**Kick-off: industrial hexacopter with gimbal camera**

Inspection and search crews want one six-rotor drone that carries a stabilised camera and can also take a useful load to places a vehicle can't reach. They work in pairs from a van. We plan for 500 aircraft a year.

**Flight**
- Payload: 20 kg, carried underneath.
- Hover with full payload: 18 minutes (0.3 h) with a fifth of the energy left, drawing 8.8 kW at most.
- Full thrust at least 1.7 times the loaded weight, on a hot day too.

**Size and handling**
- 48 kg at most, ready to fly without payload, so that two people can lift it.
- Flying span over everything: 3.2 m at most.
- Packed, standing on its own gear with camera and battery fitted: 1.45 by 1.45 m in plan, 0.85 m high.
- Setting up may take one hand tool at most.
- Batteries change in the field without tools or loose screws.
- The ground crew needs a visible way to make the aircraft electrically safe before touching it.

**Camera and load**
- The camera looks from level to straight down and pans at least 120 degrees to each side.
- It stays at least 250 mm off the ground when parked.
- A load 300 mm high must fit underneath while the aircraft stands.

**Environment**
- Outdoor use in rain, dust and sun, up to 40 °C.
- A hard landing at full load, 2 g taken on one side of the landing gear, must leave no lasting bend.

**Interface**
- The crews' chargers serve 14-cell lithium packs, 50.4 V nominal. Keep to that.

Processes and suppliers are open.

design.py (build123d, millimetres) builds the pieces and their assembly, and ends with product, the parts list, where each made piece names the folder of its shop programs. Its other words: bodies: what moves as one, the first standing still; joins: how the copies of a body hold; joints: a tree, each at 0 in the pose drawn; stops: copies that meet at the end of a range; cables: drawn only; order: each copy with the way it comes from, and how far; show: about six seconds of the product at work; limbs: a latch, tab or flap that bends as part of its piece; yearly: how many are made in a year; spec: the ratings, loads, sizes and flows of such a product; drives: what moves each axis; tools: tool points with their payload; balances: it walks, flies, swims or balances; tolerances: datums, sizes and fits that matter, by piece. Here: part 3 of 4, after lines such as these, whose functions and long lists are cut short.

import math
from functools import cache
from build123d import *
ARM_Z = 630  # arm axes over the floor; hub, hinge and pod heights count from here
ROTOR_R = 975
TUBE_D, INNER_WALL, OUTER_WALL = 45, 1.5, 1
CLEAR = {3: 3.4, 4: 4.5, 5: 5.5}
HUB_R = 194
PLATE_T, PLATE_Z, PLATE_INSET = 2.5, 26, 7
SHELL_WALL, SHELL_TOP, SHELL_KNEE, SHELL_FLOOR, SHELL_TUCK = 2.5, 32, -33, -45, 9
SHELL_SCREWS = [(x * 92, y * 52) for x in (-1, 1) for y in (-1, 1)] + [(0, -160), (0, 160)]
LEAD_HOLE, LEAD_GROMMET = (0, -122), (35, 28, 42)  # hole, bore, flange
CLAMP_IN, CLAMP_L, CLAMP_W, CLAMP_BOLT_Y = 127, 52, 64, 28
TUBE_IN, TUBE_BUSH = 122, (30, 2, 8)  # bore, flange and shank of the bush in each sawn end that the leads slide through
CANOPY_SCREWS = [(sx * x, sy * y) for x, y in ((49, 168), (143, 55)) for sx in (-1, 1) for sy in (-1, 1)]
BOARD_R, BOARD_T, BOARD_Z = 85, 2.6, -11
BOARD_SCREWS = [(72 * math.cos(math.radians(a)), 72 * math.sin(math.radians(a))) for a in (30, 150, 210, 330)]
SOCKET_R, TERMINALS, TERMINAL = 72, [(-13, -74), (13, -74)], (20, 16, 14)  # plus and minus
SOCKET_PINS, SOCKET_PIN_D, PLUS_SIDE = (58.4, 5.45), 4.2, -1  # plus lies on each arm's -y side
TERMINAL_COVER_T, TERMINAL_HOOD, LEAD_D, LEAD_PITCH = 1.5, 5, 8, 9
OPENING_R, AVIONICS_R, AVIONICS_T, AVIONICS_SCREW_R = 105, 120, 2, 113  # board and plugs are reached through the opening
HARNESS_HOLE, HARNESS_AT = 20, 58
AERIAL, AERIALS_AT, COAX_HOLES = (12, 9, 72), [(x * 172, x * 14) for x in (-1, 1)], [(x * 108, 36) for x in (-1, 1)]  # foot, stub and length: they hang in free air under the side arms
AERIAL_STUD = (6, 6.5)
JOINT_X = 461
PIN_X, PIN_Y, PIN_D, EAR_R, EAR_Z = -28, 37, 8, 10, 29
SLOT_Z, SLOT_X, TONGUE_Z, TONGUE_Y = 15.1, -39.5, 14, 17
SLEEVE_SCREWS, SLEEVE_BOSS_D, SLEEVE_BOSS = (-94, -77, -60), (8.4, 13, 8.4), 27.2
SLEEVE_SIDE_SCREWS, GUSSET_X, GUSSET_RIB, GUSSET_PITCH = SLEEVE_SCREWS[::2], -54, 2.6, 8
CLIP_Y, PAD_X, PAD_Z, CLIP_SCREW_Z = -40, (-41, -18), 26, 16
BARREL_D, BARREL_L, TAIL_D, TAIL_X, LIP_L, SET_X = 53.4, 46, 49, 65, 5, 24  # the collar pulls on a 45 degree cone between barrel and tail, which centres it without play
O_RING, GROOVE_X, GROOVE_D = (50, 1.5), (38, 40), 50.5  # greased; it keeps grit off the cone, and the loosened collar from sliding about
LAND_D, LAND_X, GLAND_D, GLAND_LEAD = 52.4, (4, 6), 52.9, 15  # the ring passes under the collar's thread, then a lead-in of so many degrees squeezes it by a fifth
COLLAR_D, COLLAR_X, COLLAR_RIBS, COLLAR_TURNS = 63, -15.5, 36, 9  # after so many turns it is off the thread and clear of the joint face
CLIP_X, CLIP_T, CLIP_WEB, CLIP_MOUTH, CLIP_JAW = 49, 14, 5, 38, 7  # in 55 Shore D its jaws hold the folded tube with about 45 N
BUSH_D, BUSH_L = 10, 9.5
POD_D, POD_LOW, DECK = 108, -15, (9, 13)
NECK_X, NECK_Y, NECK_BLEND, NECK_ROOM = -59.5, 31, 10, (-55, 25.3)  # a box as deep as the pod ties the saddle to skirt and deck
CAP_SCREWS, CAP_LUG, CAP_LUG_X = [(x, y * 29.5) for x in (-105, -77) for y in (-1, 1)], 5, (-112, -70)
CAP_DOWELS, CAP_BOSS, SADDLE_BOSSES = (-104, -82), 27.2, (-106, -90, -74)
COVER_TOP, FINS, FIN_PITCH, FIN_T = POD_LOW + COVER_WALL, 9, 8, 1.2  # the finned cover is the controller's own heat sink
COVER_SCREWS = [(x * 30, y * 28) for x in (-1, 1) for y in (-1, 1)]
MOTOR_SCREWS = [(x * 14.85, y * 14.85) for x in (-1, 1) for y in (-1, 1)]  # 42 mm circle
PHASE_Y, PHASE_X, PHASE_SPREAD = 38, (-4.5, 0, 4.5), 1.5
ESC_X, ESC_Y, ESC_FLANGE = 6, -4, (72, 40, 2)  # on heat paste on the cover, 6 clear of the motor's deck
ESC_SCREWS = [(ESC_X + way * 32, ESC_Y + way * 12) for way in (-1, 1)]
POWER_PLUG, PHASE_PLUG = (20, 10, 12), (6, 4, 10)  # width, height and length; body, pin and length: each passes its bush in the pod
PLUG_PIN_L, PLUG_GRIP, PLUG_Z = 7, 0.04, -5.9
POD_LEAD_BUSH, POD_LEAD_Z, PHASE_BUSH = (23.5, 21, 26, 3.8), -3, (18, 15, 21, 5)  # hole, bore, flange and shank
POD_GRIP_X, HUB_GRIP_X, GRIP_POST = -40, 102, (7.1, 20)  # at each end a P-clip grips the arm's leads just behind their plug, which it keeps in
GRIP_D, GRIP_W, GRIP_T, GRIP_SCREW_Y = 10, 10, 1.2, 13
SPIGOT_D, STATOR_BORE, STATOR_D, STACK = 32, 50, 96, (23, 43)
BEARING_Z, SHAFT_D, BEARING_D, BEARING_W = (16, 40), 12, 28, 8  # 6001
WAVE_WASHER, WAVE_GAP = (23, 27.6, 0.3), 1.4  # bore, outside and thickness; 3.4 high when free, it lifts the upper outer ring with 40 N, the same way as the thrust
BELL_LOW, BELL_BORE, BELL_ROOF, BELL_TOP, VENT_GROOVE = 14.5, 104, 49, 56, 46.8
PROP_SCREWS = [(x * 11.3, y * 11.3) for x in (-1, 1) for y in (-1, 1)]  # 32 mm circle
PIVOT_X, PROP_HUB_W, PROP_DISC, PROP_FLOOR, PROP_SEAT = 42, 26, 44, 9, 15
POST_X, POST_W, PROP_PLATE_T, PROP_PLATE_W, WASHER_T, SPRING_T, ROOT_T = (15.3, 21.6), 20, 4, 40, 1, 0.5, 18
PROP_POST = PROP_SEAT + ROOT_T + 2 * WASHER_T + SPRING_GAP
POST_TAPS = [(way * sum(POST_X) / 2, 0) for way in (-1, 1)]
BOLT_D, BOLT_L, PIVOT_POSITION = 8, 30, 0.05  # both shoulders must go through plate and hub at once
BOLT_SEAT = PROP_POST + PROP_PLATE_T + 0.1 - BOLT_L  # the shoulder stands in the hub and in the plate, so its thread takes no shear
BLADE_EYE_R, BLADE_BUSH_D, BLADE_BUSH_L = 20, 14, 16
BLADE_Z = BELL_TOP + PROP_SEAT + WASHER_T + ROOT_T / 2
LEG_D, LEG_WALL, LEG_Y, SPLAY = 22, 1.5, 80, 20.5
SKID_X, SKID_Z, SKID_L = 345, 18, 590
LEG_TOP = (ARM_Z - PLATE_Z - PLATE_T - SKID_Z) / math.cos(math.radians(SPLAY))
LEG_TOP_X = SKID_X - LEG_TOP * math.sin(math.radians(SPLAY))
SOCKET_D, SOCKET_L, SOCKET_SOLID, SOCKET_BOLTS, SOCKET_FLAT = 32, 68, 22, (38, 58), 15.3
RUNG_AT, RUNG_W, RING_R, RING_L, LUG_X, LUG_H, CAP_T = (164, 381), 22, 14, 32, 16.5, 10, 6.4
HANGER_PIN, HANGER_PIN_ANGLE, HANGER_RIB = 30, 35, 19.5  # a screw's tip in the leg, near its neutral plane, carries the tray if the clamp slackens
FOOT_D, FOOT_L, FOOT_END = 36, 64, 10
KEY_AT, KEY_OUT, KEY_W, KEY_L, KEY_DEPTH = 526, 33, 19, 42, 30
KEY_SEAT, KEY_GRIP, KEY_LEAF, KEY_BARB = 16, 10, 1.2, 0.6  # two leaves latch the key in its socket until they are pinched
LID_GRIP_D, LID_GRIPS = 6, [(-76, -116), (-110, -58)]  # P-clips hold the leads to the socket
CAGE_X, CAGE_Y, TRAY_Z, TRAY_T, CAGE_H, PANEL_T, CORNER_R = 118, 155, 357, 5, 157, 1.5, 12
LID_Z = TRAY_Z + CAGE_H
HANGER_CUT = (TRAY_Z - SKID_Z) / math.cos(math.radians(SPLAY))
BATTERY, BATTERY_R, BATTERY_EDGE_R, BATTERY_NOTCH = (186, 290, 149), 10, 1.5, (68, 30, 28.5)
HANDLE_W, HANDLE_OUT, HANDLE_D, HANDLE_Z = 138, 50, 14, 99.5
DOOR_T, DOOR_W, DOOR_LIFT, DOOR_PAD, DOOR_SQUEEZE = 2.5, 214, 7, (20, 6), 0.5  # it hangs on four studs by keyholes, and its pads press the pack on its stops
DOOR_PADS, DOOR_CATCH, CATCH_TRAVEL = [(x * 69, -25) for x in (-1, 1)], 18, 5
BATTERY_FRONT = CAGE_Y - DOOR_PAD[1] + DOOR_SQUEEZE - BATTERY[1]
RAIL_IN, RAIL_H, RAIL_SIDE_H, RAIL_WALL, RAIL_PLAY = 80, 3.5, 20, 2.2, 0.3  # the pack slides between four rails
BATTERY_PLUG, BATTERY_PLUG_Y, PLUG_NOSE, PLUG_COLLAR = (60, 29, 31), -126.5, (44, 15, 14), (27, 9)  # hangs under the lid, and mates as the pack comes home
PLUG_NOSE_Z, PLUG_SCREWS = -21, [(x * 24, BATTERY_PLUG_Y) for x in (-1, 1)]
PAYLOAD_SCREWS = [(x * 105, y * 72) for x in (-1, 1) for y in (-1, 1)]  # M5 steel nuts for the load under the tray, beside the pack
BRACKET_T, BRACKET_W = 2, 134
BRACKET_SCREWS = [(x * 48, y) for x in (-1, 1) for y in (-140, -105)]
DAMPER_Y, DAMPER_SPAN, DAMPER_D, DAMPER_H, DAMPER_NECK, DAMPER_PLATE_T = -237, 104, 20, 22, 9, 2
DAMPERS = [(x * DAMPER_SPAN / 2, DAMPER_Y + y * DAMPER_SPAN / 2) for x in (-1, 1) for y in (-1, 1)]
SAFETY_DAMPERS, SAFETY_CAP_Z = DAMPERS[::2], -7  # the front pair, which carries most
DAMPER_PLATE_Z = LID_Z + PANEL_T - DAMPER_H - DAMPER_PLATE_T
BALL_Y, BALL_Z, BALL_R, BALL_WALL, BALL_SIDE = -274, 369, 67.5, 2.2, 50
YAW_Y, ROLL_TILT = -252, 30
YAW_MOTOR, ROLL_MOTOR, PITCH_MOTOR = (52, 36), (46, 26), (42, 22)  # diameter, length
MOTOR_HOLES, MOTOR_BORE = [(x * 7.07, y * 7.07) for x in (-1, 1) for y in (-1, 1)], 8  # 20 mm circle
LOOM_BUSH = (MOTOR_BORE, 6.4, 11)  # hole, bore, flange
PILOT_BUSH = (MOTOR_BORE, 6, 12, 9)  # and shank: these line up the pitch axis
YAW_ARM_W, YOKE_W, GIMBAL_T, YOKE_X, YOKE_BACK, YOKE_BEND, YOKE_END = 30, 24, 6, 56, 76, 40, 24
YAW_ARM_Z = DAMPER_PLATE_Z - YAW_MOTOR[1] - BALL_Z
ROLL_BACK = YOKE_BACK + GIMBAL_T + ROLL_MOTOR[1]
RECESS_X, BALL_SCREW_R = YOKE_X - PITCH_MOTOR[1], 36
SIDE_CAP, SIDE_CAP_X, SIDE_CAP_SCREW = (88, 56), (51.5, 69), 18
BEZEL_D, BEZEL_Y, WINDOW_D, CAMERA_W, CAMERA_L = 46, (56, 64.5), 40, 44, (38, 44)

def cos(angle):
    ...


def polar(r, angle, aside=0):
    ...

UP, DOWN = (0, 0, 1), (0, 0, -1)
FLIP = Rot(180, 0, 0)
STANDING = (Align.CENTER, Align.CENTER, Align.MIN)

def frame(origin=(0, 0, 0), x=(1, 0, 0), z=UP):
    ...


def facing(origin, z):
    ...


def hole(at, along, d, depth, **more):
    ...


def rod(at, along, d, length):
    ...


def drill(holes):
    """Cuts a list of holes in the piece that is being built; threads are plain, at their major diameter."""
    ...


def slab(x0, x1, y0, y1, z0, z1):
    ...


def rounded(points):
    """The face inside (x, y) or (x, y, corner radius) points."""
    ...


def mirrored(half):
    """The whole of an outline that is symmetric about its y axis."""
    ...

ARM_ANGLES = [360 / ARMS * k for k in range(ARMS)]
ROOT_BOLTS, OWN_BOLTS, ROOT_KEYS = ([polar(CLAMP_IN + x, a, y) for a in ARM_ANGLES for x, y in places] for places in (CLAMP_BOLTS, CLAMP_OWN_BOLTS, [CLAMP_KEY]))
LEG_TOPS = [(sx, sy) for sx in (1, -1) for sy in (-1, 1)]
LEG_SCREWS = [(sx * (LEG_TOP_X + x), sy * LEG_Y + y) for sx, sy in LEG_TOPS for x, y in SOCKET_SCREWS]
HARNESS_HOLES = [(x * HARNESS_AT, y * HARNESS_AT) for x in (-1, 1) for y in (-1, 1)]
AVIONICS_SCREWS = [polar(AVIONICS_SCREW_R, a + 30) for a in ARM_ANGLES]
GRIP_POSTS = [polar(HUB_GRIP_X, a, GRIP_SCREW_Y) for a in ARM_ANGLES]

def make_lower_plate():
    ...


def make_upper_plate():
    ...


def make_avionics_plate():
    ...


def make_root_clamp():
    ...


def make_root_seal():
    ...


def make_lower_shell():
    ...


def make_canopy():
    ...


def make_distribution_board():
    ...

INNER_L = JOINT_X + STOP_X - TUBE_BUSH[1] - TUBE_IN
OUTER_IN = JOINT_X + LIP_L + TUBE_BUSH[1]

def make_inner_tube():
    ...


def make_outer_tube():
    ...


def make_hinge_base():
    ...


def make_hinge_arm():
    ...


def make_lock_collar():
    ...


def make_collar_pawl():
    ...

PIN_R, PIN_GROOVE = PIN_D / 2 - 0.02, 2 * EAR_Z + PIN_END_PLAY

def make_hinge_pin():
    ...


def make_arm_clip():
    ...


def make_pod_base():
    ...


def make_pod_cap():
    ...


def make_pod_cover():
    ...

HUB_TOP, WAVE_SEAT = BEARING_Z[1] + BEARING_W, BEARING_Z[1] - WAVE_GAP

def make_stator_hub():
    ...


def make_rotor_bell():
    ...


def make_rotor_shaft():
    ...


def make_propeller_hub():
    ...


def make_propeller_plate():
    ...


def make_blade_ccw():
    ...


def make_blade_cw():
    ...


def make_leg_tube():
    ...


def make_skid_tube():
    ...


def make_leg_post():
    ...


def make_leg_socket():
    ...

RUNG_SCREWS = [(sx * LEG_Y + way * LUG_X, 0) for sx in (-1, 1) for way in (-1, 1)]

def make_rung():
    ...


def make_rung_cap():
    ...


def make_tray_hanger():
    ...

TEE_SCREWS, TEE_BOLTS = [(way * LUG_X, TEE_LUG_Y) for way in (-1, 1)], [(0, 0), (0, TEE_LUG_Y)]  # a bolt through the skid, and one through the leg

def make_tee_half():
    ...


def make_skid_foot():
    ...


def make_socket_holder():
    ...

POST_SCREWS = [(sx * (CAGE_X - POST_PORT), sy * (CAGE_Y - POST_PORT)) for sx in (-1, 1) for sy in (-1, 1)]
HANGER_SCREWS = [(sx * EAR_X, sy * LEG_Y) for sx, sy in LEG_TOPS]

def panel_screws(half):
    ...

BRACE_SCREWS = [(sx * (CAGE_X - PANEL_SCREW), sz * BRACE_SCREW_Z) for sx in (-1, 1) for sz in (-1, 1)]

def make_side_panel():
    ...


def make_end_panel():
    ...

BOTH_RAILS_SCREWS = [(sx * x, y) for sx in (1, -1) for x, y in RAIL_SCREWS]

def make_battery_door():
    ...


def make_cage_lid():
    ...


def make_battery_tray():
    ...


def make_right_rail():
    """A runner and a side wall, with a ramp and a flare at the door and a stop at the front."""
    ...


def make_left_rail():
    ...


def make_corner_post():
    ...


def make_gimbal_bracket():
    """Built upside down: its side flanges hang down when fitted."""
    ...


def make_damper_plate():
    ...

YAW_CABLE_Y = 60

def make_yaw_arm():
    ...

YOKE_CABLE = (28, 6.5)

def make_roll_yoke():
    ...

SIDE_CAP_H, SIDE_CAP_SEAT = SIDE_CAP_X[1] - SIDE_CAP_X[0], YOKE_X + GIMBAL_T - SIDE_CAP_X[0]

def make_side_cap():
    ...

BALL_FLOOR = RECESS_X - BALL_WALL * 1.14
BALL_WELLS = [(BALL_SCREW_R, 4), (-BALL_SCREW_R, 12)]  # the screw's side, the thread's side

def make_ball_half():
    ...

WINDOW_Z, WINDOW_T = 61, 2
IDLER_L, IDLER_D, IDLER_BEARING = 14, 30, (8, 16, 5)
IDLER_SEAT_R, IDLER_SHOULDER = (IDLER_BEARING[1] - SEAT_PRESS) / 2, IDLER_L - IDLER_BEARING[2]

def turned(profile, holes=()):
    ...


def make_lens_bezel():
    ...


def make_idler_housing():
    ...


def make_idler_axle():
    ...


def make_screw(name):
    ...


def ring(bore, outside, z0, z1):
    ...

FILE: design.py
def hexagon(flats, bore, high, collar=0):
    with BuildPart() as piece:
        with BuildSketch():
            RegularPolygon(flats / 2, 6, major_radius=False)
        extrude(amount=high)
        if collar:
            Cylinder(flats * 0.46, high + collar, align=STANDING)
        drill([hole((0, 0, 0), UP, bore, high + collar)])
    return piece.part


def make_standoff():
    length, flats = BOARD_Z + PLATE_Z, 5.5
    with BuildPart() as standoff:
        Cylinder(0.59 * flats, length, align=STANDING)
        chamfer(standoff.edges().filter_by(GeomType.CIRCLE), 0.08 * flats)
        with BuildSketch():
            RegularPolygon(flats / 2, 6, major_radius=False, rotation=30)
        extrude(amount=length, mode=Mode.INTERSECT)
        Cylinder(1.5, length, align=STANDING, mode=Mode.SUBTRACT)
    return standoff.part


def make_clinch_nut(d=4, shank=5.4, body=7.9):
    return turned([(d / 2, -0.9), (shank / 2, -0.9), (shank / 2, 0), (body / 2, 0), (body / 2, 2), (d / 2, 2)])


def make_e_clip():
    with BuildPart() as clip:
        with BuildSketch():
            Circle(6)
            Circle(3, mode=Mode.SUBTRACT)
            Polygon((0, -2.6), (7, -2.6), (7, 2.6), (0, 2.6), align=None, mode=Mode.SUBTRACT)
        extrude(amount=0.7)
    return clip.part


def make_o_ring():
    with BuildPart() as o_ring:
        Torus(sum(O_RING) / 2, O_RING[1] / 2)
    return o_ring.part


def make_hinge_bush():
    return turned([(PIN_D / 2, 1), (7.5, 1), (7.5, 0), (BUSH_D / 2, 0), (BUSH_D / 2, 1.6 - BUSH_L), (BUSH_D / 2 - 0.2, 1 - BUSH_L), (PIN_D / 2, 1 - BUSH_L)])


def make_blade_bush():
    r, h = BLADE_BUSH_D / 2 + 0.02, BLADE_BUSH_L / 2
    return turned([(4.02, 0.3 - h), (4.3, -h), (r - 0.4, -h), (r, 0.4 - h), (r, h - 0.4), (r - 0.4, h), (4.3, h), (4.02, h - 0.3)])


def make_blade_bolt():
    """ISO 7379 shoulder screw, M6; its shoulder is 8 f9."""
    r, top = (BOLT_D - 0.03) / 2, BOLT_L + 5.5
    with BuildPart() as bolt:
        add(turned([(0, -11), (2.4, -11), (3, -10.4), (3, -2.6), (2.3, -2.6), (2.3, 0), (r, 0), (r, BOLT_L), (6.5, BOLT_L), (6.5, top - 0.5), (6, top), (0, top)]))
        with BuildSketch(Plane.XY.offset(top)):
            RegularPolygon(2, 6, major_radius=False)
        extrude(amount=-3.3, mode=Mode.SUBTRACT)
    return bolt.part


def make_wave_washer():
    *rims, thickness = WAVE_WASHER
    waves = [Edge.make_spline([(*polar(d / 2, a), (WAVE_GAP - thickness) / 2 * (1 + cos(3 * a))) for a in range(0, 360, 10)], periodic=True) for d in rims]
    with BuildPart() as washer:
        extrude(Face.make_surface_from_curves(*waves), amount=thickness, dir=UP)
    return washer.part


def make_outer_ring():
    """A 6001's outer ring with its balls and seals, which lie below its faces."""
    bore, shoulder, recess = 17.2, 23, 0.3
    with BuildPart() as outer:
        add([ring(shoulder, BEARING_D, 0, BEARING_W), ring(bore, shoulder, recess, BEARING_W - recess)])
    return outer.part


def make_grommet(d, bore, flange, panel):
    """A push-in grommet with a tapered lip; the panel lies between z = 0 and z = -panel."""
    r, low = d / 2, -panel - 2.5
    return turned([(bore / 2 + 0.6, 2), (flange / 2 - 0.6, 2), (flange / 2, 0), (r, 0), (r, -panel), (r + 1.5, -panel), (r + 1.5, -panel - 0.8), (r - 0.4, low), (bore / 2, low), (bore / 2, 1.4)])


def make_cable_bush(d, bore, flange, length):
    return turned([(bore / 2 + 0.5, 1), (flange / 2, 1), (flange / 2, 0), (d / 2, 0), (d / 2, 0.5 - length), (d / 2 - 0.3, -length), (bore / 2, -length), (bore / 2, 0.5)])


def make_tube_bush(wall):
    (bore, flange, shank), r = TUBE_BUSH, TUBE_D / 2 - wall
    return turned([(bore / 2 + 1.5, flange), (TUBE_D / 2 - 1.1, flange), (TUBE_D / 2 - 0.1, 0), (r, 0), (r, 1 - shank), (r - 0.5, -shank), (r - 1.2, -shank), (r - 1.2, 0),
                   (bore / 2 + 1.2, 0), (bore / 2 + 1.2, -4), (bore / 2 + 0.6, -4), (bore / 2, -3), (bore / 2, flange - 1.5)])


def make_door_screw():
    """DIN 923 shoulder screw M3 x 4."""
    seat = PANEL_T + DOOR_T + 0.1
    with BuildPart() as screw:
        add(turned([(0, -4.5), (1.1, -4.5), (1.5, -4.1), (1.5, 0), (2, 0), (2, seat), (3.5, seat), (3.5, seat + 1.4), (3.1, seat + 1.8), (0, seat + 1.8)]))
        add(slab(-4, 4, -0.4, 0.4, seat + 0.9, seat + 2), mode=Mode.SUBTRACT)
    return screw.part


def make_catch_body():
    with BuildPart() as body:
        add([hexagon(10, 4.06, 5), turned([(2.03, -3.5), (3.6, -3.5), (4, -3.1), (4, 0), (2.03, 0)])])
    return body.part


def make_catch_pin():
    return turned([(0, -8.5), (1.6, -8.5), (2, -8.1), (2, 5), (7, 5), (7, 9), (10.5, 13), (10.5, 16), (7, 18), (0, 18)])


SLOTS, MAGNETS, AIR_GAP = 36, 42, 0.5


def make_stator_core():
    with BuildPart() as core:
        with BuildSketch(Plane.XY.offset(STACK[0])):
            Circle(STATOR_D / 2)
            Circle(STATOR_D / 2 - 2, mode=Mode.SUBTRACT)
            with PolarLocations(STATOR_D / 2 - 1, SLOTS, 180 / SLOTS):
                Rectangle(4, 2, mode=Mode.SUBTRACT)
            with PolarLocations(38.5, SLOTS):
                Rectangle(17, 3)
            Circle(31)
            Circle(STATOR_BORE / 2, mode=Mode.SUBTRACT)
        extrude(amount=STACK[1] - STACK[0])
    return core.part


def make_stator_winding():
    with BuildPart() as winding:
        add(turned([(31.2, STACK[0] - 3), (33, STACK[0] - 4.5), (44, STACK[0] - 4.5), (45.6, STACK[0] - 3), (45.6, STACK[1] + 3), (44, STACK[1] + 4.5), (33, STACK[1] + 4.5), (31.2, STACK[1] + 3)]))
        with BuildSketch(Plane.XY.offset(STACK[0])):
            with PolarLocations(38.5, SLOTS):
                Rectangle(17, 3)
        extrude(amount=STACK[1] - STACK[0], mode=Mode.SUBTRACT)
        with BuildSketch():
            with PolarLocations(40, SLOTS, 180 / SLOTS):
                Rectangle(14, 1.2)  # air passes between the coils
        extrude(amount=BELL_TOP, mode=Mode.SUBTRACT)
    return winding.part

def make_magnet_ring():
    with BuildPart() as magnets:
        with BuildSketch(Plane.XY.offset(STACK[0] - 1)):
            Circle(BELL_BORE / 2 - 0.03)
            Circle(STATOR_D / 2 + AIR_GAP + 2, mode=Mode.SUBTRACT)
            with PolarLocations(STATOR_D / 2 + AIR_GAP + 1.25, MAGNETS):
                Rectangle(2.5, 6)
        extrude(amount=STACK[1] - STACK[0] + 2)
    return magnets.part


def case(length, width, height, r=3):
    with BuildPart() as box:
        with BuildSketch():
            RectangleRounded(length, width, r)
        extrude(amount=height)
        chamfer(box.edges().group_by(Axis.Z)[-1], min(0.8, height / 4))
    return box.part


ESC, FLIGHT_CONTROLLER, CAN_HUB, POWER_MODULE, RADIO, GIMBAL_BOX = (56, 40, 16), (72, 48, 17), (56, 40, 14), (56, 40, 16), (60, 50, 22), (60, 36, 12)
TAPE_T, GNSS = 2, (50, 14)


POWER_PLUG_AT = frame((ESC_X - ESC[0] / 2, 0, PLUG_Z), (0, 1, 0), (-1, 0, 0))
PHASE_PLUGS_AT = [facing((x * PHASE_SPREAD, ESC_Y + ESC[1] / 2, PLUG_Z), (0, 1, 0)) for x in PHASE_X]


def keyed_barrels(grow, length):
    """The power plug's two sleeves: the one of plus is round, the one of minus D-shaped."""
    r, x = POWER_PLUG[1] / 2 - 1 + grow, POWER_PLUG[0] / 4
    return [rod((PLUS_SIDE * x, 0, 0), DOWN, 2 * r, length), Solid.extrude(Pos(-PLUS_SIDE * x, 0, 0) * rounded([(-r, -r, r - 0.1), (r, -r, 0.5), (r, r, 0.5), (-r, r, r - 0.1)]), (0, 0, -length))]


def make_speed_controller():
    sockets = [POWER_PLUG_AT * barrel for barrel in keyed_barrels(0, PLUG_PIN_L + 0.5)] + [place * rod((0, 0, 0), DOWN, PHASE_PLUG[1], PLUG_PIN_L + 0.5) for place in PHASE_PLUGS_AT]
    with BuildPart() as controller:
        add([Pos(ESC_X, ESC_Y, COVER_TOP) * case(*size) for size in (ESC, ESC_FLANGE)])
        add(sockets, mode=Mode.SUBTRACT)
        drill([hole((x, y, COVER_TOP), UP, CLEAR[3], ESC_FLANGE[2]) for x, y in ESC_SCREWS])
    return controller.part


def make_power_plug():
    """Its sleeves are hollow and slit, and spring into the socket."""
    with BuildPart() as plug:
        with BuildSketch():
            RectangleRounded(*POWER_PLUG[:2], 4.5)
        extrude(amount=POWER_PLUG[2])
        add(keyed_barrels(PLUG_GRIP / 2, PLUG_PIN_L))
        add(keyed_barrels(-0.5, PLUG_PIN_L), mode=Mode.SUBTRACT)
        with BuildSketch():
            Rectangle(POWER_PLUG[0], 0.4)
            with GridLocations(POWER_PLUG[0] / 2, 0, 2, 1):
                Rectangle(0.4, POWER_PLUG[1])
        extrude(amount=-PLUG_PIN_L, mode=Mode.SUBTRACT)
    return plug.part


def grip_screw_x(d):
    return d / 2 + GRIP_SCREW_Y - GRIP_D / 2


def make_p_clip(d):
    """Drawn shut on z = 0; the cable runs along y, and the screw stands at +x."""
    r, screw = d / 2 + GRIP_T, grip_screw_x(d)
    with BuildPart() as clip:
        with BuildSketch(Plane.XZ):
            Rectangle(screw + 5, 2 * GRIP_T, align=(Align.MIN, Align.MIN))
            with Locations((0, r)):
                Circle(r)
                Circle(d / 2, mode=Mode.SUBTRACT)
        extrude(amount=GRIP_W / 2, both=True)
        fillet(clip.edges().filter_by(Axis.Z).group_by(Axis.X)[-1], 0.4 * GRIP_W)
        drill([hole((screw, 0, 0), UP, 4.4, 2 * GRIP_T)])
    return clip.part


def make_aerial():
    (foot, stub, length), (d, stud) = AERIAL, AERIAL_STUD
    return turned([(0, stud), (d / 2 - 0.5, stud), (d / 2, stud - 0.5), (d / 2, 0), (foot / 2, 0), (foot / 2, -10), (stub / 2, -16), (stub / 2 - 0.5, 2 - length), (stub / 2 - 2.5, -length), (0, -length)])


def make_terminal_cover():
    """It is pulled over the terminal and the ends of its two cables, which leave by one slot in its hood."""
    (w, length, h), t = TERMINAL, TERMINAL_COVER_T
    with BuildPart() as cover:
        add(Pos(0, -TERMINAL_HOOD / 2, 0) * case(w + 2 * t, length + TERMINAL_HOOD + 2 * t, h + t, 2))
        add([case(w - 0.2, length, h, 1), slab(1 - w / 2, w / 2 - 1, -length / 2 - TERMINAL_HOOD, 1 - length / 2, 0, h - 1)], mode=Mode.SUBTRACT)
        with BuildSketch(Plane.XZ.offset(length / 2)):
            with Locations((0, h / 2 - LEAD_D)):
                RectangleRounded(LEAD_PITCH + LEAD_D + 0.4, 3 * LEAD_D + 0.4, LEAD_D / 2)
        extrude(amount=TERMINAL_HOOD + t, mode=Mode.SUBTRACT)
    return cover.part


def make_round_plug(body, pin, length):
    """Its pin is hollow and slit, and springs into the socket."""
    r = (pin + PLUG_GRIP) / 2
    with BuildPart() as plug:
        add(turned([(0, 0.5), (r - 0.5, 0.5), (r - 0.5, -PLUG_PIN_L), (r - 0.3, -PLUG_PIN_L), (r, 0.5 - PLUG_PIN_L), (r, 0), (body / 2, 0), (body / 2, length - 3), (body / 2 - 0.7, length), (0, length)]))
        with BuildSketch():
            with PolarLocations(0, 2, 0, 180):
                Rectangle(body, 0.4)
        extrude(amount=-PLUG_PIN_L, mode=Mode.SUBTRACT)
    return plug.part


def make_radio():
    with BuildPart() as radio:
        add(case(*RADIO))
        with BuildSketch(Plane.XY.offset(RADIO[2])):
            Circle(18)
            Circle(7, mode=Mode.SUBTRACT)
            with PolarLocations(12, 7):
                Rectangle(14, 1.5, rotation=25, mode=Mode.SUBTRACT)
        extrude(amount=-6, mode=Mode.SUBTRACT)
    return radio.part


def plug_nose(grow=0):
    """The contact block of the battery's plug, counted from the underside of the lid."""
    (w, length, h), y = PLUG_NOSE, BATTERY_PLUG_Y + BATTERY_PLUG[1] / 2
    with BuildPart() as nose:
        with BuildSketch(Plane.XZ.offset(-y)):
            with Locations((0, PLUG_NOSE_Z)):
                RectangleRounded(w + 2 * grow, h + 2 * grow, 4 + grow)
        extrude(amount=-length)
        chamfer(nose.edges().group_by(Axis.Y)[-1], 2)
    return nose.part


def make_battery():
    (w, length, h), (notch_w, notch_l, notch_h), r = BATTERY, BATTERY_NOTCH, HANDLE_D / 2
    socket, back = Pos(0, 1.5, CAGE_H - RAIL_H) * plug_nose(-PLUG_GRIP / 2), BATTERY_FRONT + length
    with BuildPart() as battery:
        with BuildSketch():
            with Locations((0, BATTERY_FRONT + length / 2)):
                RectangleRounded(w, length, BATTERY_R)
        extrude(amount=h)
        fillet(battery.edges().filter_by(Plane.XY), BATTERY_EDGE_R)
        add([slab(-notch_w / 2, notch_w / 2, BATTERY_FRONT, BATTERY_FRONT + notch_l, h - notch_h, h), socket], mode=Mode.SUBTRACT)
        with BuildSketch(Plane.XY.offset(HANDLE_Z)):
            add(rounded(mirrored([(HANDLE_W / 2, back), (HANDLE_W / 2, back + HANDLE_OUT, 20)])))
            add(rounded(mirrored([(HANDLE_W / 2 - HANDLE_D, back), (HANDLE_W / 2 - HANDLE_D, back + HANDLE_OUT - HANDLE_D, 6)])), mode=Mode.SUBTRACT)
        extrude(amount=r, both=True)
    return battery.part


def make_battery_plug():
    nose = plug_nose()
    with BuildPart() as plug:
        add([Pos(0, BATTERY_PLUG_Y, 0) * FLIP * case(*BATTERY_PLUG), nose, rod((0, BATTERY_PLUG_Y, 0), UP, *PLUG_COLLAR)])
        drill([hole((x, y, 0), DOWN, 4, 9) for x, y in PLUG_SCREWS])
    return plug.part


KEY_HALF, BARB_Z = KEY_L / 2 - 2, (9, 12)


def make_arming_socket():
    floor = KEY_DEPTH - KEY_SEAT
    with BuildPart() as socket:
        with BuildSketch(Plane.XY.offset(-6)):
            RectangleRounded(KEY_W, KEY_L, 3)
        extrude(amount=KEY_DEPTH + 6)
        with BuildSketch(Plane.XY.offset(KEY_DEPTH)):
            RectangleRounded(KEY_W - 4, 2 * KEY_HALF, 3)
        extrude(amount=-KEY_SEAT, mode=Mode.SUBTRACT)
        add(slab(-3.2, 3.2, -KEY_HALF - KEY_BARB - 0.2, KEY_HALF + KEY_BARB + 0.2, floor + BARB_Z[0] - 0.5, floor + BARB_Z[1] + 0.1), mode=Mode.SUBTRACT)
    return socket.part


def make_loop_key():
    top, out = KEY_SEAT + KEY_GRIP, KEY_HALF - 0.05
    with BuildPart() as key:
        with BuildSketch():
            RectangleRounded(KEY_W - 4.1, 2 * (out - KEY_LEAF - 1.5), 3)
        extrude(amount=top - 2)
        with BuildSketch(Plane.YZ):
            Polygon(*mirrored([(out, 0), (out, BARB_Z[0]), (out + KEY_BARB, BARB_Z[1]), (out, BARB_Z[1]), (out, top), (out - KEY_LEAF, top), (out - KEY_LEAF, 2)]), align=None)
        extrude(amount=3, both=True)
    return key.part


def make_arm_socket():
    with BuildPart() as socket:
        add(slab(-11, 11, -12, 12, 0, 12))
        add(slab(-1, 11, -10.5, 10.5, 1.5, 10.5), mode=Mode.SUBTRACT)
    return socket.part


def make_arm_plug():
    grip = PLUG_GRIP / 2
    with BuildPart() as plug:
        add([slab(-1, 11, -10.5 - grip, 10.5 + grip, 1.5 - grip, 10.5 + grip), slab(11, 24, -12, 12, 0.3, 12)])
    return plug.part


def make_damper():
    r, neck, h = DAMPER_D / 2, DAMPER_NECK / 2, DAMPER_H
    low, high = -DAMPER_PLATE_T, h + BRACKET_T
    with BuildPart() as damper:
        with BuildSketch(Plane.XZ):
            add(rounded([(2.5, low - 2), (6, low - 2), (6.5, low), (neck, low), (neck, 0), (7, 0), (7, 2), (r, 5, 6), (r, h - 5, 6), (7, h - 2), (7, h), (neck, h), (neck, high), (6.5, high), (6, high + 2),
                         (2.5, high + 2), (2.5, h - 3), (r - 2, h - 7), (r - 2, 7), (2.5, 3)]))
        revolve(axis=Axis.Z)
    return damper.part


def make_safety_pin():
    """Stands in a damper; with its cap it catches the gimbal if the rubber tears."""
    top, end = DAMPER_H + BRACKET_T + 2, SAFETY_CAP_Z - 3
    return turned([(0, end), (1.1, end), (1.5, end + 0.6), (1.5, top - 6), (2.5, top - 4), (2.5, top), (6, top), (6, top + 1.2), (0, top + 1.2)])


def motor_threads(z, way):
    return [{"male": False, "d": 3, "pitch": 0.5, "from": [x, y, z], "to": [x, y, z + way * 7]} for x, y in MOTOR_HOLES]


def make_gimbal_stator(size):
    r, split_z = size[0] / 2, size[1] * 0.55
    return turned([(MOTOR_BORE / 2, 0), (r - 1, 0), (r, 1), (r, split_z), (6, split_z), (6, 3), (MOTOR_BORE / 2, 3)], [hole((x, y, 0), UP, 3, 7) for x, y in MOTOR_HOLES])


def make_gimbal_rotor(size):
    r, split_z = size[0] / 2, size[1] * 0.55 + 0.5
    return turned([(MOTOR_BORE / 2, 3.05), (5.97, 3.05), (5.97, split_z), (r, split_z), (r, size[1] - 1.5), (r - 1.5, size[1]), (MOTOR_BORE / 2, size[1])], [hole((x, y, size[1]), DOWN, 3, 7) for x, y in MOTOR_HOLES])


def make_camera_block():
    with BuildPart() as camera:
        add(slab(-CAMERA_W / 2, CAMERA_W / 2, -CAMERA_W / 2, CAMERA_W / 2, -CAMERA_L[0], CAMERA_L[1]))
        add(turned([(0, CAMERA_L[1]), (18, CAMERA_L[1]), (18, 60), (15, 60), (12, 57), (0, 59)]))
    return camera.part


# ---------------------------------------------------------------- where the pieces stand
HUB = Pos(0, 0, ARM_Z)
ARM_AT = [Rot(0, 0, a) * HUB for a in ARM_ANGLES]
HINGE_AT = [arm * Pos(JOINT_X, 0, 0) for arm in ARM_AT]
POD_AT = [arm * Pos(ROTOR_R, 0, 0) for arm in ARM_AT]
PROP_AT = [pod * Rot(0, 0, 90) for pod in POD_AT]
PIVOT_AT = [prop * Rot(0, 0, a) * Pos(PIVOT_X, 0, 0) for prop in PROP_AT for a in (0, 180)]
OUTWARD = frame(x=(0, 1, 0), z=(1, 0, 0))  # a piece's z along the arm or out of the ladder
INWARD = frame(x=(0, -1, 0), z=(-1, 0, 0))
LADDER_AT = [Rot(0, 0, a) * Pos(SKID_X, 0, SKID_Z) * Rot(0, -SPLAY, 0) for a in (0, 180)]
LEG_AT = [ladder * Pos(0, y, 0) for ladder in LADDER_AT for y in (-LEG_Y, LEG_Y)]
RUNGS_AT = [ladder * Pos(0, 0, z) * OUTWARD for ladder in LADDER_AT for z in RUNG_AT]
KEY_PLACE = LEG_AT[3] * frame((0, 0, KEY_AT), z=(0, 1, 0))
POSTS_AT = [Pos(x * CAGE_X, y * CAGE_Y, TRAY_Z) * Rot(0, 0, a) for x, y, a in ((1, 1, 0), (-1, 1, 90), (-1, -1, 180), (1, -1, 270))]
SIDES_AT = [frame((s * (CAGE_X - PANEL_T), 0, TRAY_Z + CAGE_H / 2), (0, s, 0), (s, 0, 0)) for s in (1, -1)]
FRONT_AT, DOOR_AT = (frame((0, y, TRAY_Z + CAGE_H / 2), (-s, 0, 0), (0, s, 0)) for s, y in ((-1, PANEL_T - CAGE_Y), (1, CAGE_Y)))
CATCH_AT, RAILS_AT = DOOR_AT * Pos(DOOR_CATCH - CAGE_X, 0, DOOR_T), [Pos(0, 0, TRAY_Z), Pos(0, 0, LID_Z) * Rot(0, 180, 0)]
LID_TOP, PLATE_TOP, BOARD_TOP = LID_Z + PANEL_T, ARM_Z + PLATE_Z + PLATE_T, BOARD_Z + BOARD_T
AVIONICS_TOP, FLOOR_TOP = PLATE_TOP + AVIONICS_T, SHELL_FLOOR + SHELL_WALL
BALL = Pos(0, BALL_Y, BALL_Z)
YOKE_AT = BALL * Rot(ROLL_TILT, 0, 0)
LENS_AT = BALL * frame(z=(0, -1, 0))
YAW_MOTOR_AT = Pos(0, YAW_Y, DAMPER_PLATE_Z) * FLIP
ROLL_MOTOR_AT = YOKE_AT * frame((0, ROLL_BACK, 0), z=(0, -1, 0))
PITCH_MOTOR_AT = YOKE_AT * frame((YOKE_X, 0, 0), (0, 1, 0), (-1, 0, 0))
IDLER_AT = YOKE_AT * frame((-YOKE_X, 0, 0), (0, 1, 0), (1, 0, 0))
HALVES_AT = [BALL * frame(x=(0, 0, -s), z=(s, 0, 0)) for s in (1, -1)]
SIDE_CAPS_AT = [YOKE_AT * frame((s * SIDE_CAP_X[0], 0, 0), (0, 0, -s), (s, 0, 0)) for s in (1, -1)]
LOOM_HOLES_AT = [Pos(0, YAW_Y, BALL_Z + YAW_ARM_Z - GIMBAL_T) * FLIP, BALL * Pos(0, YAW_CABLE_Y, YAW_ARM_Z),
                 YOKE_AT * facing((0, ROLL_BACK + GIMBAL_T, 0), (0, 1, 0)), YOKE_AT * facing((0, YOKE_BACK, 0), (0, -1, 0)),
                 YOKE_AT * Pos(YOKE_X, *YOKE_CABLE) * INWARD]
PILOTS_AT = [place * Pos(0, 0, -GIMBAL_T) * FLIP for place in (PITCH_MOTOR_AT, IDLER_AT)] + [HALVES_AT[0] * Pos(0, 0, BALL_FLOOR) * FLIP]
SLEEVE_ROWS = ((0, SLEEVE_SCREWS), (180, SLEEVE_SCREWS), (90, SLEEVE_SIDE_SCREWS), (270, SLEEVE_SIDE_SCREWS))
ACROSS = Rot(0, 0, 90)
HUB_GRIPS_AT, POD_GRIPS_AT = ([place * Pos(x, 0, z) * ACROSS for place in places] for places, x, z in ((ARM_AT, HUB_GRIP_X, GRIP_POST[1] - PLATE_Z - PLATE_T), (POD_AT, POD_GRIP_X, COVER_TOP)))
LID_GRIPS_AT = [Pos(x, y, LID_TOP) * Rot(0, 0, a) * Pos(-grip_screw_x(LID_GRIP_D), 0, 0) for (x, y), a in zip(LID_GRIPS, (-90, 90))]
CAN_HUB_AT, POWER_AT, RADIO_AT, GNSS_AT, GIMBAL_BOX_Y = (0, -68), (-78, 0), (0, 72), [(0, -150), (0, 150)], -212


def screw_ring(place, z):
    """Four screws on a gimbal motor's circle; their shanks point along the place's +z."""
    return [place * Pos(x, y, z) * FLIP for x, y in MOTOR_HOLES]


SCREWS = {  # name: standard part; every screw that goes into metal and has no lock nut is set with medium thread lock, but those through ASA or PC-ABS, which it would crack, have a dry nylon patch
    "Root bolt": "ISO4762 M4x65", "Clamp bolt": "ISO4762 M4x60", "Clamp screw": "ISO7380 M4x5", "Key screw": "ISO7380 M4x5",
    "Board screw": "ISO7380 M3x8", "Shell screw": "ISO4762 M3x6", "Canopy screw": "ISO4762 M3x6", "Socket screw, thread lock": "ISO4762 M4x65",
    "Sleeve screw": "ISO7380 M4x6", "Tube set screw": "ISO4026 M4x6", "Clip screw": "ISO7380 M4x10", "Pod clamp screw": "ISO4762 M4x12", "Pod locating screw": "ISO7380 M4x6",
    "Pod cover screw": "ISO7380 M3x8", "Motor screw, thread lock": "ISO10642 M4x12", "Shaft screw, thread lock": "ISO7380 M6x12", "Propeller screw, thread lock": "ISO4762 M4x16",
    "Leg bolt": "ISO4762 M4x40", "Rung screw": "ISO7380 M3x16", "Tee screw": "ISO7380 M3x25", "Skid bolt": "ISO7380 M3x35", "Tray screw, thread lock": "ISO7380 M5x12", "Post screw, thread lock": "ISO7380 M4x10",
    "Panel screw, thread lock": "ISO7380 M3x6", "Bracket screw": "ISO7380 M4x10", "Yaw motor screw, thread lock": "ISO7380 M3x6", "Yaw arm screw": "ISO7380 M3x10", "Yoke screw": "ISO7380 M3x10",
    "Ball mounting screw": "ISO7380 M3x8", "Housing screw": "TAPPING 2.9x13", "Side cap screw": "ISO7380 M3x6",
    "Controller screw, thread lock": "ISO7380 M3x8", "Avionics screw, thread lock": "ISO7380 M3x6", "Hanger screw, thread lock": "ISO7380 M4x10",
    "Plate screw, thread lock": "ISO7380 M3x10", "Rail screw": "TAPPING 2.9x13", "Plug screw, thread lock": "ISO7380 M4x10",
    "Grip screw, thread lock": "ISO7380 M4x10", "Lid clip screw": "ISO7380 M4x10", "Ear screw, thread lock": "ISO7380 M3x8"}


def screws(name, places):
    return [place * make_screw(SCREWS[name]) for place in places]


def copies(piece, places):
    return [place * piece for place in places]


def on(places, *offsets):
    return [place * offset for place in places for offset in offsets]


def spots(points, z, turn=Location()):
    return [Pos(x, y, z) * turn for x, y in points]


if __name__ == "__main__":
    m3_nut, m4_nut = hexagon(5.5, 3, 2.4, 1.6), hexagon(7, 4, 3.2, 1.8)
    assembly = Compound(children=[
        HUB * Pos(0, 0, -PLATE_Z - PLATE_T) * make_lower_plate(),  # Lower plate-1
        HUB * Pos(0, 0, PLATE_Z) * make_upper_plate(),  # Upper plate-1
        *copies(make_clinch_nut(), on([HUB], *spots(ROOT_BOLTS + OWN_BOLTS, -PLATE_Z - PLATE_T, FLIP))),  # Clinch nut
        *copies(make_root_clamp(), on(ARM_AT, *[Pos(CLAMP_IN, 0, 0) * turn * OUTWARD for turn in (FLIP, Location())])),  # Root clamp
        *screws("Root bolt", spots(ROOT_BOLTS, PLATE_TOP)),  # Root bolt
        *screws("Clamp bolt", on([HUB], *spots(OWN_BOLTS, PLATE_Z))),  # Clamp bolt
        *screws("Clamp screw", on([HUB], *spots(ROOT_KEYS, -PLATE_Z - PLATE_T, FLIP))),  # Clamp screw
        *screws("Key screw", on([HUB], *spots(ROOT_KEYS, PLATE_Z))),  # Key screw
        *copies(make_root_seal(), on(ARM_AT, Pos(HUB_R, 0, 0) * OUTWARD)),  # Root seal
        HUB * make_lower_shell(),  # Lower shell-1
        *screws("Shell screw", on([HUB], *spots(SHELL_SCREWS, -PLATE_Z - PLATE_T - SHELL_WALL, FLIP))),  # Shell screw
        *copies(make_grommet(*LEAD_GROMMET, PLATE_T), [HUB * Pos(*LEAD_HOLE, z) for z in (-PLATE_Z, FLOOR_TOP)]),  # Lead grommet
        *copies(make_aerial(), on([HUB], *spots(AERIALS_AT, SHELL_FLOOR))),  # Radio aerial
        *copies(hexagon(10, AERIAL_STUD[0], 3), on([HUB], *spots(AERIALS_AT, FLOOR_TOP))),  # Aerial nut
        *copies(ring(4, GRIP_POST[0], 0, GRIP_POST[1]), on([HUB], *spots(GRIP_POSTS, -PLATE_Z - PLATE_T))),  # Grip standoff
        *copies(make_p_clip(GRIP_D), HUB_GRIPS_AT + POD_GRIPS_AT),  # Cable grip
        *screws("Grip screw, thread lock", on(HUB_GRIPS_AT + POD_GRIPS_AT, Pos(GRIP_SCREW_Y, 0, 2 * GRIP_T))),  # Grip screw, thread lock
        Pos(0, 0, PLATE_TOP) * make_avionics_plate(),  # Avionics plate-1
        *screws("Avionics screw, thread lock", spots(AVIONICS_SCREWS, AVIONICS_TOP)),  # Avionics screw, thread lock
        *copies(make_grommet(HARNESS_HOLE, 15, 25, AVIONICS_T), spots(HARNESS_HOLES, AVIONICS_TOP)),  # Harness grommet
        HUB * make_canopy(),  # Canopy-1
        *screws("Canopy screw", spots(CANOPY_SCREWS, PLATE_TOP + 2)),  # Canopy screw
        HUB * Pos(0, 0, BOARD_Z) * make_distribution_board(),  # Distribution board-1
        *copies(make_standoff(), on([HUB], *spots(BOARD_SCREWS, -PLATE_Z))),  # Board standoff
        *screws("Board screw", on([HUB], *spots(BOARD_SCREWS, -PLATE_Z - PLATE_T, FLIP), *spots(BOARD_SCREWS, BOARD_TOP))),  # Board screw
        *copies(make_arm_socket(), on(ARM_AT, Pos(SOCKET_R, 0, BOARD_TOP))),  # Arm socket
        *copies(make_arm_plug(), on(ARM_AT, Pos(SOCKET_R, 0, BOARD_TOP))),  # Arm plug
        *copies(case(*TERMINAL, 1), on([HUB], *spots(TERMINALS, BOARD_TOP))),  # Battery terminal
        *copies(make_terminal_cover(), on([HUB], *spots(TERMINALS, BOARD_TOP))),  # Terminal cover
        Pos(0, 0, AVIONICS_TOP) * case(*FLIGHT_CONTROLLER[:2], 2 * TAPE_T),  # Damping pad-1
        Pos(0, 0, AVIONICS_TOP + 2 * TAPE_T) * case(*FLIGHT_CONTROLLER),  # Flight controller-1
        *copies(case(50, 36, TAPE_T), spots([CAN_HUB_AT, POWER_AT, RADIO_AT], AVIONICS_TOP) + spots(GNSS_AT, PLATE_TOP)),  # Foam tape
        Pos(*CAN_HUB_AT, AVIONICS_TOP + TAPE_T) * case(*CAN_HUB),  # CAN hub-1
        Pos(*POWER_AT, AVIONICS_TOP + TAPE_T) * case(*POWER_MODULE),  # Power module-1
        Pos(*RADIO_AT, AVIONICS_TOP + TAPE_T) * make_radio(),  # Radio-1
        *copies(case(GNSS[0], GNSS[0], GNSS[1], 20), spots(GNSS_AT, PLATE_TOP + TAPE_T)),  # Satellite receiver
        *copies(make_inner_tube(), on(ARM_AT, Pos(TUBE_IN, 0, 0) * OUTWARD)),  # Inner tube
        *copies(make_tube_bush(INNER_WALL), on(ARM_AT, Pos(TUBE_IN, 0, 0) * INWARD, Pos(TUBE_IN + INNER_L, 0, 0) * OUTWARD)),  # Tube bush
        *copies(make_tube_bush(OUTER_WALL), on(ARM_AT, Pos(OUTER_IN, 0, 0) * INWARD)),  # Outer tube bush
        *copies(make_hinge_base(), HINGE_AT),  # Hinge base
        *screws("Sleeve screw", on(HINGE_AT, *[Rot(a, 0, 0) * Pos(x, 0, SLEEVE_BOSS) for a, row in SLEEVE_ROWS for x in row])),  # Sleeve screw
        *copies(make_collar_pawl(), on(HINGE_AT, frame((0, CLIP_Y, 0), z=(0, 1, 0)))),  # Collar pawl
        *copies(make_arm_clip(), on(HINGE_AT, frame((0, CLIP_Y, 0), z=(0, -1, 0)))),  # Arm clip
        *screws("Clip screw", on(HINGE_AT, *[facing((sum(PAD_X) / 2, CLIP_Y - CLIP_WEB, s * CLIP_SCREW_Z), (0, -1, 0)) for s in (-1, 1)])),  # Clip screw
        *copies(make_hinge_pin(), on(HINGE_AT, Pos(PIN_X, PIN_Y, EAR_Z))),  # Hinge pin
        *copies(make_e_clip(), on(HINGE_AT, Pos(PIN_X, PIN_Y, EAR_Z - PIN_GROOVE - 0.75) * Rot(0, 0, -90))),  # Pin clip
        *copies(make_hinge_arm(), HINGE_AT),  # Hinge arm
        *copies(make_hinge_bush(), on(HINGE_AT, *[Pos(PIN_X, PIN_Y, 0) * turn * Pos(0, 0, TONGUE_Z) for turn in (Location(), FLIP)])),  # Hinge bush
        *copies(make_o_ring(), on(HINGE_AT, Pos(sum(GROOVE_X) / 2, 0, 0) * OUTWARD)),  # Collar ring
        *copies(make_lock_collar(), on(HINGE_AT, Pos(COLLAR_X, 0, 0) * OUTWARD)),  # Lock collar
        *copies(make_outer_tube(), on(ARM_AT, Pos(OUTER_IN, 0, 0) * OUTWARD)),  # Outer tube
        *screws("Tube set screw", on(HINGE_AT, *[turn * Pos(SET_X, 0, LAND_D / 2 - 0.2) for turn in (Location(), FLIP)])),  # Tube set screw
        *copies(make_pod_base(), POD_AT),  # Pod base
        *copies(make_cable_bush(*POD_LEAD_BUSH), on(POD_AT, Pos(NECK_X - 0.45, 0, POD_LEAD_Z) * INWARD)),  # Pod cable bush
        *copies(make_cable_bush(*PHASE_BUSH), on(POD_AT, Pos(0, PHASE_Y, DECK[0]) * FLIP)),  # Phase cable bush
        *copies(make_pod_cap(), POD_AT),  # Pod cap
        *screws("Pod clamp screw", on(POD_AT, *spots(CAP_SCREWS, CAP_LUG))),  # Pod clamp screw
        *screws("Pod locating screw", on(POD_AT, *[Pos(x, 0, CAP_BOSS) for x in CAP_DOWELS])),  # Pod locating screw
        *copies(make_speed_controller(), POD_AT),  # Speed controller
        *screws("Controller screw, thread lock", on(POD_AT, *spots(ESC_SCREWS, COVER_TOP + ESC_FLANGE[2]))),  # Controller screw, thread lock
        *copies(make_power_plug(), on(POD_AT, POWER_PLUG_AT)),  # Power plug
        *copies(make_round_plug(*PHASE_PLUG), on(POD_AT, *PHASE_PLUGS_AT)),  # Phase plug
        *copies(make_pod_cover(), POD_AT),  # Pod cover
        *screws("Pod cover screw", on(POD_AT, *spots(COVER_SCREWS, POD_LOW, FLIP))),  # Pod cover screw
        *copies(make_stator_hub(), POD_AT),  # Stator hub
        *screws("Motor screw, thread lock", on(POD_AT, *spots(MOTOR_SCREWS, DECK[0] + 0.12, FLIP))),  # Motor screw, thread lock
        *copies(make_stator_core(), POD_AT),  # Stator core
        *copies(make_stator_winding(), POD_AT),  # Stator winding
        *copies(make_outer_ring(), on(POD_AT, *[Pos(0, 0, z) for z in BEARING_Z])),  # Motor bearing outer ring
        *copies(ring(SHAFT_D, 17.1, 0, BEARING_W), on(POD_AT, *[Pos(0, 0, z) for z in BEARING_Z])),  # Motor bearing inner ring
        *copies(make_rotor_bell(), PROP_AT),  # Rotor bell
        *copies(make_magnet_ring(), PROP_AT),  # Magnet ring
        *copies(make_rotor_shaft(), PROP_AT),  # Rotor shaft
        *copies(ring(SHAFT_D + 0.06, 18, HUB_TOP, BELL_ROOF), PROP_AT),  # Bearing shim
        *copies(make_wave_washer(), on(POD_AT, Pos(0, 0, WAVE_SEAT))),  # Preload washer
        *copies(ring(6.4, 17, -3, 0), on(PROP_AT, Pos(0, 0, BEARING_Z[0]))),  # Shaft washer
        *screws("Shaft screw, thread lock", on(PROP_AT, Pos(0, 0, BEARING_Z[0] - 3) * FLIP)),  # Shaft screw, thread lock
        *copies(make_propeller_hub(), on(PROP_AT, Pos(0, 0, BELL_TOP))),  # Propeller hub
        *screws("Propeller screw, thread lock", on(PROP_AT, *spots(PROP_SCREWS, BELL_TOP + PROP_FLOOR))),  # Propeller screw, thread lock
        *copies(make_propeller_plate(), on(PROP_AT, Pos(0, 0, BELL_TOP + PROP_POST))),  # Propeller plate
        *screws("Plate screw, thread lock", on(PROP_AT, *spots(POST_TAPS, BELL_TOP + PROP_POST + PROP_PLATE_T))),  # Plate screw, thread lock
        *copies(make_blade_bolt(), on(PIVOT_AT, Pos(0, 0, BELL_TOP + BOLT_SEAT))),  # Blade bolt, thread lock
        *copies(ring(8.1, 22, -WASHER_T / 2, WASHER_T / 2), on(PIVOT_AT, *[Pos(0, 0, BLADE_Z + s * (ROOT_T + WASHER_T) / 2) for s in (-1, 1)])),  # Blade washer
        *copies(ring(8.4, 16, 0, SPRING_T), on(PIVOT_AT, Pos(0, 0, BLADE_Z + ROOT_T / 2 + WASHER_T))),  # Blade spring
        *copies(make_blade_bush(), on(PIVOT_AT, Pos(0, 0, BLADE_Z))),  # Blade bush
        *copies(make_blade_cw(), on([p for k, p in enumerate(PIVOT_AT) if k // 2 % 2 == 0], Pos(0, 0, BLADE_Z))),  # Blade CW
        *copies(make_blade_ccw(), on([p for k, p in enumerate(PIVOT_AT) if k // 2 % 2 == 1], Pos(0, 0, BLADE_Z))),  # Blade CCW
        *copies(make_leg_socket(), on(LEG_AT, Pos(0, 0, LEG_TOP))),  # Leg socket
        *copies(make_leg_post(), spots([(sx * LEG_TOP_X, sy * LEG_Y) for sx, sy in LEG_TOPS], ARM_Z - PLATE_Z)),  # Leg post
        *screws("Socket screw, thread lock", spots(LEG_SCREWS, PLATE_TOP)),  # Socket screw, thread lock
        *copies(make_leg_tube(), on(LEG_AT, Pos(0, 0, LEG_D / 2))),  # Leg tube

        *screws("Leg bolt", on(LEG_AT, *[Pos(SOCKET_FLAT, 0, LEG_TOP - z) * OUTWARD for z in SOCKET_BOLTS])),  # Leg bolt
        *copies(m4_nut, on(LEG_AT, *[Pos(-SOCKET_FLAT, 0, LEG_TOP - z) * INWARD for z in SOCKET_BOLTS])),  # Leg nut
        *copies(make_rung(), RUNGS_AT),  # Rung
        *copies(make_rung_cap(), on(LEG_AT, frame((0, 0, RUNG_AT[0]), (0, 1, 0))) + [LEG_AT[3] * frame((0, 0, KEY_AT), (-1, 0, 0))]),  # Rung cap
        *copies(make_tray_hanger(), on(LEG_AT, frame((0, 0, HANGER_CUT), (0, 1, 0)))),  # Tray hanger
        *screws("Hanger screw, thread lock", on(LEG_AT, Rot(0, 0, 90 + HANGER_PIN_ANGLE) * Pos(HANGER_RIB, 0, HANGER_CUT + HANGER_PIN) * OUTWARD)),  # Hanger screw, thread lock
        *screws("Rung screw", on(RUNGS_AT, *spots(RUNG_SCREWS, LUG_H)) + on([KEY_PLACE], *spots([(-LUG_X, 0), (LUG_X, 0)], LUG_H))),  # Rung screw
        *copies(make_skid_tube(), on(LADDER_AT, frame((0, -SKID_L / 2, 0), z=(0, 1, 0)))),  # Skid tube
        *copies(make_tee_half(), on(LEG_AT, OUTWARD, INWARD)),  # Tee half
        *screws("Tee screw", on(on(LEG_AT, OUTWARD), *spots(TEE_SCREWS, LUG_H))),  # Tee screw
        *screws("Skid bolt", on(on(LEG_AT, OUTWARD), *spots(TEE_BOLTS, RING_R + 0.8))),  # Skid bolt
        *copies(m3_nut, on(on(LEG_AT, INWARD), *spots(TEE_SCREWS, LUG_H), *spots(TEE_BOLTS, RING_R + 0.8))),  # Tee nut
        *copies(make_skid_foot(), on(LADDER_AT, *[facing((0, s * (SKID_L / 2 + FOOT_END - FOOT_L), 0), (0, s, 0)) for s in (-1, 1)])),  # Skid foot
        KEY_PLACE * make_socket_holder(),  # Socket holder-1
        KEY_PLACE * Pos(KEY_OUT, 0, 0) * make_arming_socket(),  # Arming socket-1
        KEY_PLACE * Pos(KEY_OUT, 0, KEY_DEPTH - KEY_SEAT) * make_loop_key(),  # Loop key-1
        Pos(0, 0, TRAY_Z - TRAY_T) * make_battery_tray(),  # Battery tray-1
        *copies(make_clinch_nut(5, 6.4, 8.7), spots(PAYLOAD_SCREWS, TRAY_Z)),  # Payload nut
        *screws("Tray screw, thread lock", spots(HANGER_SCREWS, TRAY_Z - TRAY_T, FLIP)),  # Tray screw, thread lock
        *copies(make_corner_post(), POSTS_AT),  # Corner post
        *screws("Post screw, thread lock", spots(POST_SCREWS, TRAY_Z - TRAY_T, FLIP) + spots(POST_SCREWS, LID_TOP)),  # Post screw, thread lock
        *copies(make_side_panel(), SIDES_AT),  # Side panel
        FRONT_AT * make_end_panel(),  # End panel-1
        *screws("Panel screw, thread lock", on(SIDES_AT, *spots(panel_screws(CAGE_Y), PANEL_T)) + on([FRONT_AT], *spots(panel_screws(CAGE_X)[::2], PANEL_T))),  # Panel screw, thread lock
        *screws("Ear screw, thread lock", on([FRONT_AT], *spots(panel_screws(CAGE_X)[1::2] + BRACE_SCREWS[1::2], PANEL_T + BRACKET_T))),  # Ear screw, thread lock
        DOOR_AT * make_battery_door(),  # Battery door-1
        *copies(make_door_screw(), on([DOOR_AT], *spots(panel_screws(CAGE_X), -PANEL_T))),  # Door screw
        *copies(turned([(0, 0), (DOOR_PAD[0] / 2, 0), (0.42 * DOOR_PAD[0], -DOOR_PAD[1]), (0, -DOOR_PAD[1])]), on([DOOR_AT], *spots(DOOR_PADS, 0))),  # Door pad
        CATCH_AT * make_catch_body(),  # Door catch body-1
        CATCH_AT * make_catch_pin(),  # Door catch pin-1
        Pos(0, 0, LID_Z) * make_cage_lid(),  # Cage lid-1
        *copies(make_right_rail(), RAILS_AT),  # Right rail
        *copies(make_left_rail(), RAILS_AT),  # Left rail
        *screws("Rail screw", spots(BOTH_RAILS_SCREWS, TRAY_Z - TRAY_T, FLIP) + spots(BOTH_RAILS_SCREWS, LID_TOP)),  # Rail screw
        Pos(0, 0, TRAY_Z + RAIL_H) * make_battery(),  # Battery-1
        Pos(0, 0, LID_Z) * make_battery_plug(),  # Battery plug-1
        *screws("Plug screw, thread lock", spots(PLUG_SCREWS, LID_TOP + BRACKET_T)),  # Plug screw, thread lock
        Pos(0, 0, LID_TOP + BRACKET_T) * Rot(0, 180, 0) * make_gimbal_bracket(),  # Gimbal bracket-1
        *screws("Bracket screw", spots(BRACKET_SCREWS, LID_Z, FLIP)),  # Bracket screw
        *copies(m4_nut, spots(BRACKET_SCREWS, LID_TOP + BRACKET_T) + spots(LID_GRIPS, LID_TOP + 2 * GRIP_T)),  # Bracket nut
        *copies(make_p_clip(LID_GRIP_D), LID_GRIPS_AT),  # Lid clip
        *screws("Lid clip screw", spots(LID_GRIPS, LID_Z, FLIP)),  # Lid clip screw
        *copies(make_damper(), spots(DAMPERS, LID_TOP - DAMPER_H)),  # Damper
        *copies(make_safety_pin(), spots(SAFETY_DAMPERS, LID_TOP - DAMPER_H)),  # Safety pin
        *copies(ring(3, 12, SAFETY_CAP_Z - 2, SAFETY_CAP_Z), spots(SAFETY_DAMPERS, LID_TOP - DAMPER_H)),  # Safety cap
        Pos(0, DAMPER_Y, DAMPER_PLATE_Z) * make_damper_plate(),  # Damper plate-1
        Pos(0, GIMBAL_BOX_Y, DAMPER_PLATE_Z + DAMPER_PLATE_T) * case(*GIMBAL_BOX),  # Gimbal controller-1
        YAW_MOTOR_AT * make_gimbal_stator(YAW_MOTOR),  # Yaw stator-1
        YAW_MOTOR_AT * make_gimbal_rotor(YAW_MOTOR),  # Yaw rotor-1
        *screws("Yaw motor screw, thread lock", screw_ring(YAW_MOTOR_AT, -DAMPER_PLATE_T)),  # Yaw motor screw, thread lock
        BALL * OUTWARD * make_yaw_arm(),  # Yaw arm-1
        *screws("Yaw arm screw", screw_ring(YAW_MOTOR_AT * Pos(0, 0, YAW_MOTOR[1]) * FLIP, -GIMBAL_T) + screw_ring(ROLL_MOTOR_AT, -GIMBAL_T)),  # Yaw arm screw
        ROLL_MOTOR_AT * make_gimbal_stator(ROLL_MOTOR),  # Roll stator-1
        ROLL_MOTOR_AT * make_gimbal_rotor(ROLL_MOTOR),  # Roll rotor-1
        YOKE_AT * make_roll_yoke(),  # Roll yoke-1
        *screws("Yoke screw", [s for place in (ROLL_MOTOR_AT * Pos(0, 0, ROLL_MOTOR[1]) * FLIP, PITCH_MOTOR_AT, IDLER_AT) for s in screw_ring(place, -GIMBAL_T)]),  # Yoke screw
        PITCH_MOTOR_AT * make_gimbal_stator(PITCH_MOTOR),  # Pitch stator-1
        HALVES_AT[0] * Pos(0, 0, YOKE_X) * FLIP * make_gimbal_rotor(PITCH_MOTOR),  # Pitch rotor-1
        IDLER_AT * make_idler_housing(),  # Idler housing-1
        IDLER_AT * Pos(0, 0, IDLER_SHOULDER) * ring(10.7, IDLER_BEARING[1], 0, IDLER_BEARING[2]),  # Idler bearing outer ring-1
        IDLER_AT * Pos(0, 0, IDLER_SHOULDER) * ring(IDLER_BEARING[0], 10.6, 0, IDLER_BEARING[2]),  # Idler bearing inner ring-1
        HALVES_AT[1] * Pos(0, 0, RECESS_X) * make_idler_axle(),  # Idler axle-1
        *copies(make_side_cap(), SIDE_CAPS_AT),  # Side cap
        *screws("Side cap screw", on(SIDE_CAPS_AT, *[Pos(0, s * SIDE_CAP_SCREW, SIDE_CAP_SEAT + 2) for s in (-1, 1)])),  # Side cap screw
        *copies(make_ball_half(), HALVES_AT),  # Ball half
        *screws("Ball mounting screw", [s for half in HALVES_AT for s in screw_ring(half, BALL_FLOOR)]),  # Ball mounting screw
        *screws("Housing screw", on(HALVES_AT, Pos(BALL_SCREW_R, 0, BALL_WELLS[0][1]))),  # Housing screw
        *copies(make_cable_bush(*LOOM_BUSH, 4.5), [YAW_MOTOR_AT * Pos(0, 0, -DAMPER_PLATE_T) * FLIP, *on([HUB], *spots(COAX_HOLES, -PLATE_Z))]),  # Plate bush
        *copies(make_cable_bush(*LOOM_BUSH, GIMBAL_T), LOOM_HOLES_AT),  # Loom bush
        *copies(make_cable_bush(*PILOT_BUSH), PILOTS_AT),  # Pilot bush
        LENS_AT * make_camera_block(),  # Camera block-1
        LENS_AT * make_lens_bezel(),  # Lens bezel-1
        LENS_AT * turned([(0, WINDOW_Z), (WINDOW_D / 2, WINDOW_Z), (WINDOW_D / 2, WINDOW_Z + WINDOW_T), (0, WINDOW_Z + WINDOW_T)]),  # Camera window-1
    ])


# ---------------------------------------------------------------- the product
BLACK, DARK, RED, YELLOW = "black paint", "#2c2d2f plastic", "#b0262b plastic", "#e6d022 plastic"
AL, SHEET_AL, PROFILE_AL, CAST_AL, NYLON = "aluminium 6061-T6", "aluminium 5052-H32", "aluminium 6063-T6", "aluminium A380", "PA6-GF30"
STRONG_AL = "aluminium 7075-T6"
ANODISED = "black anodised"
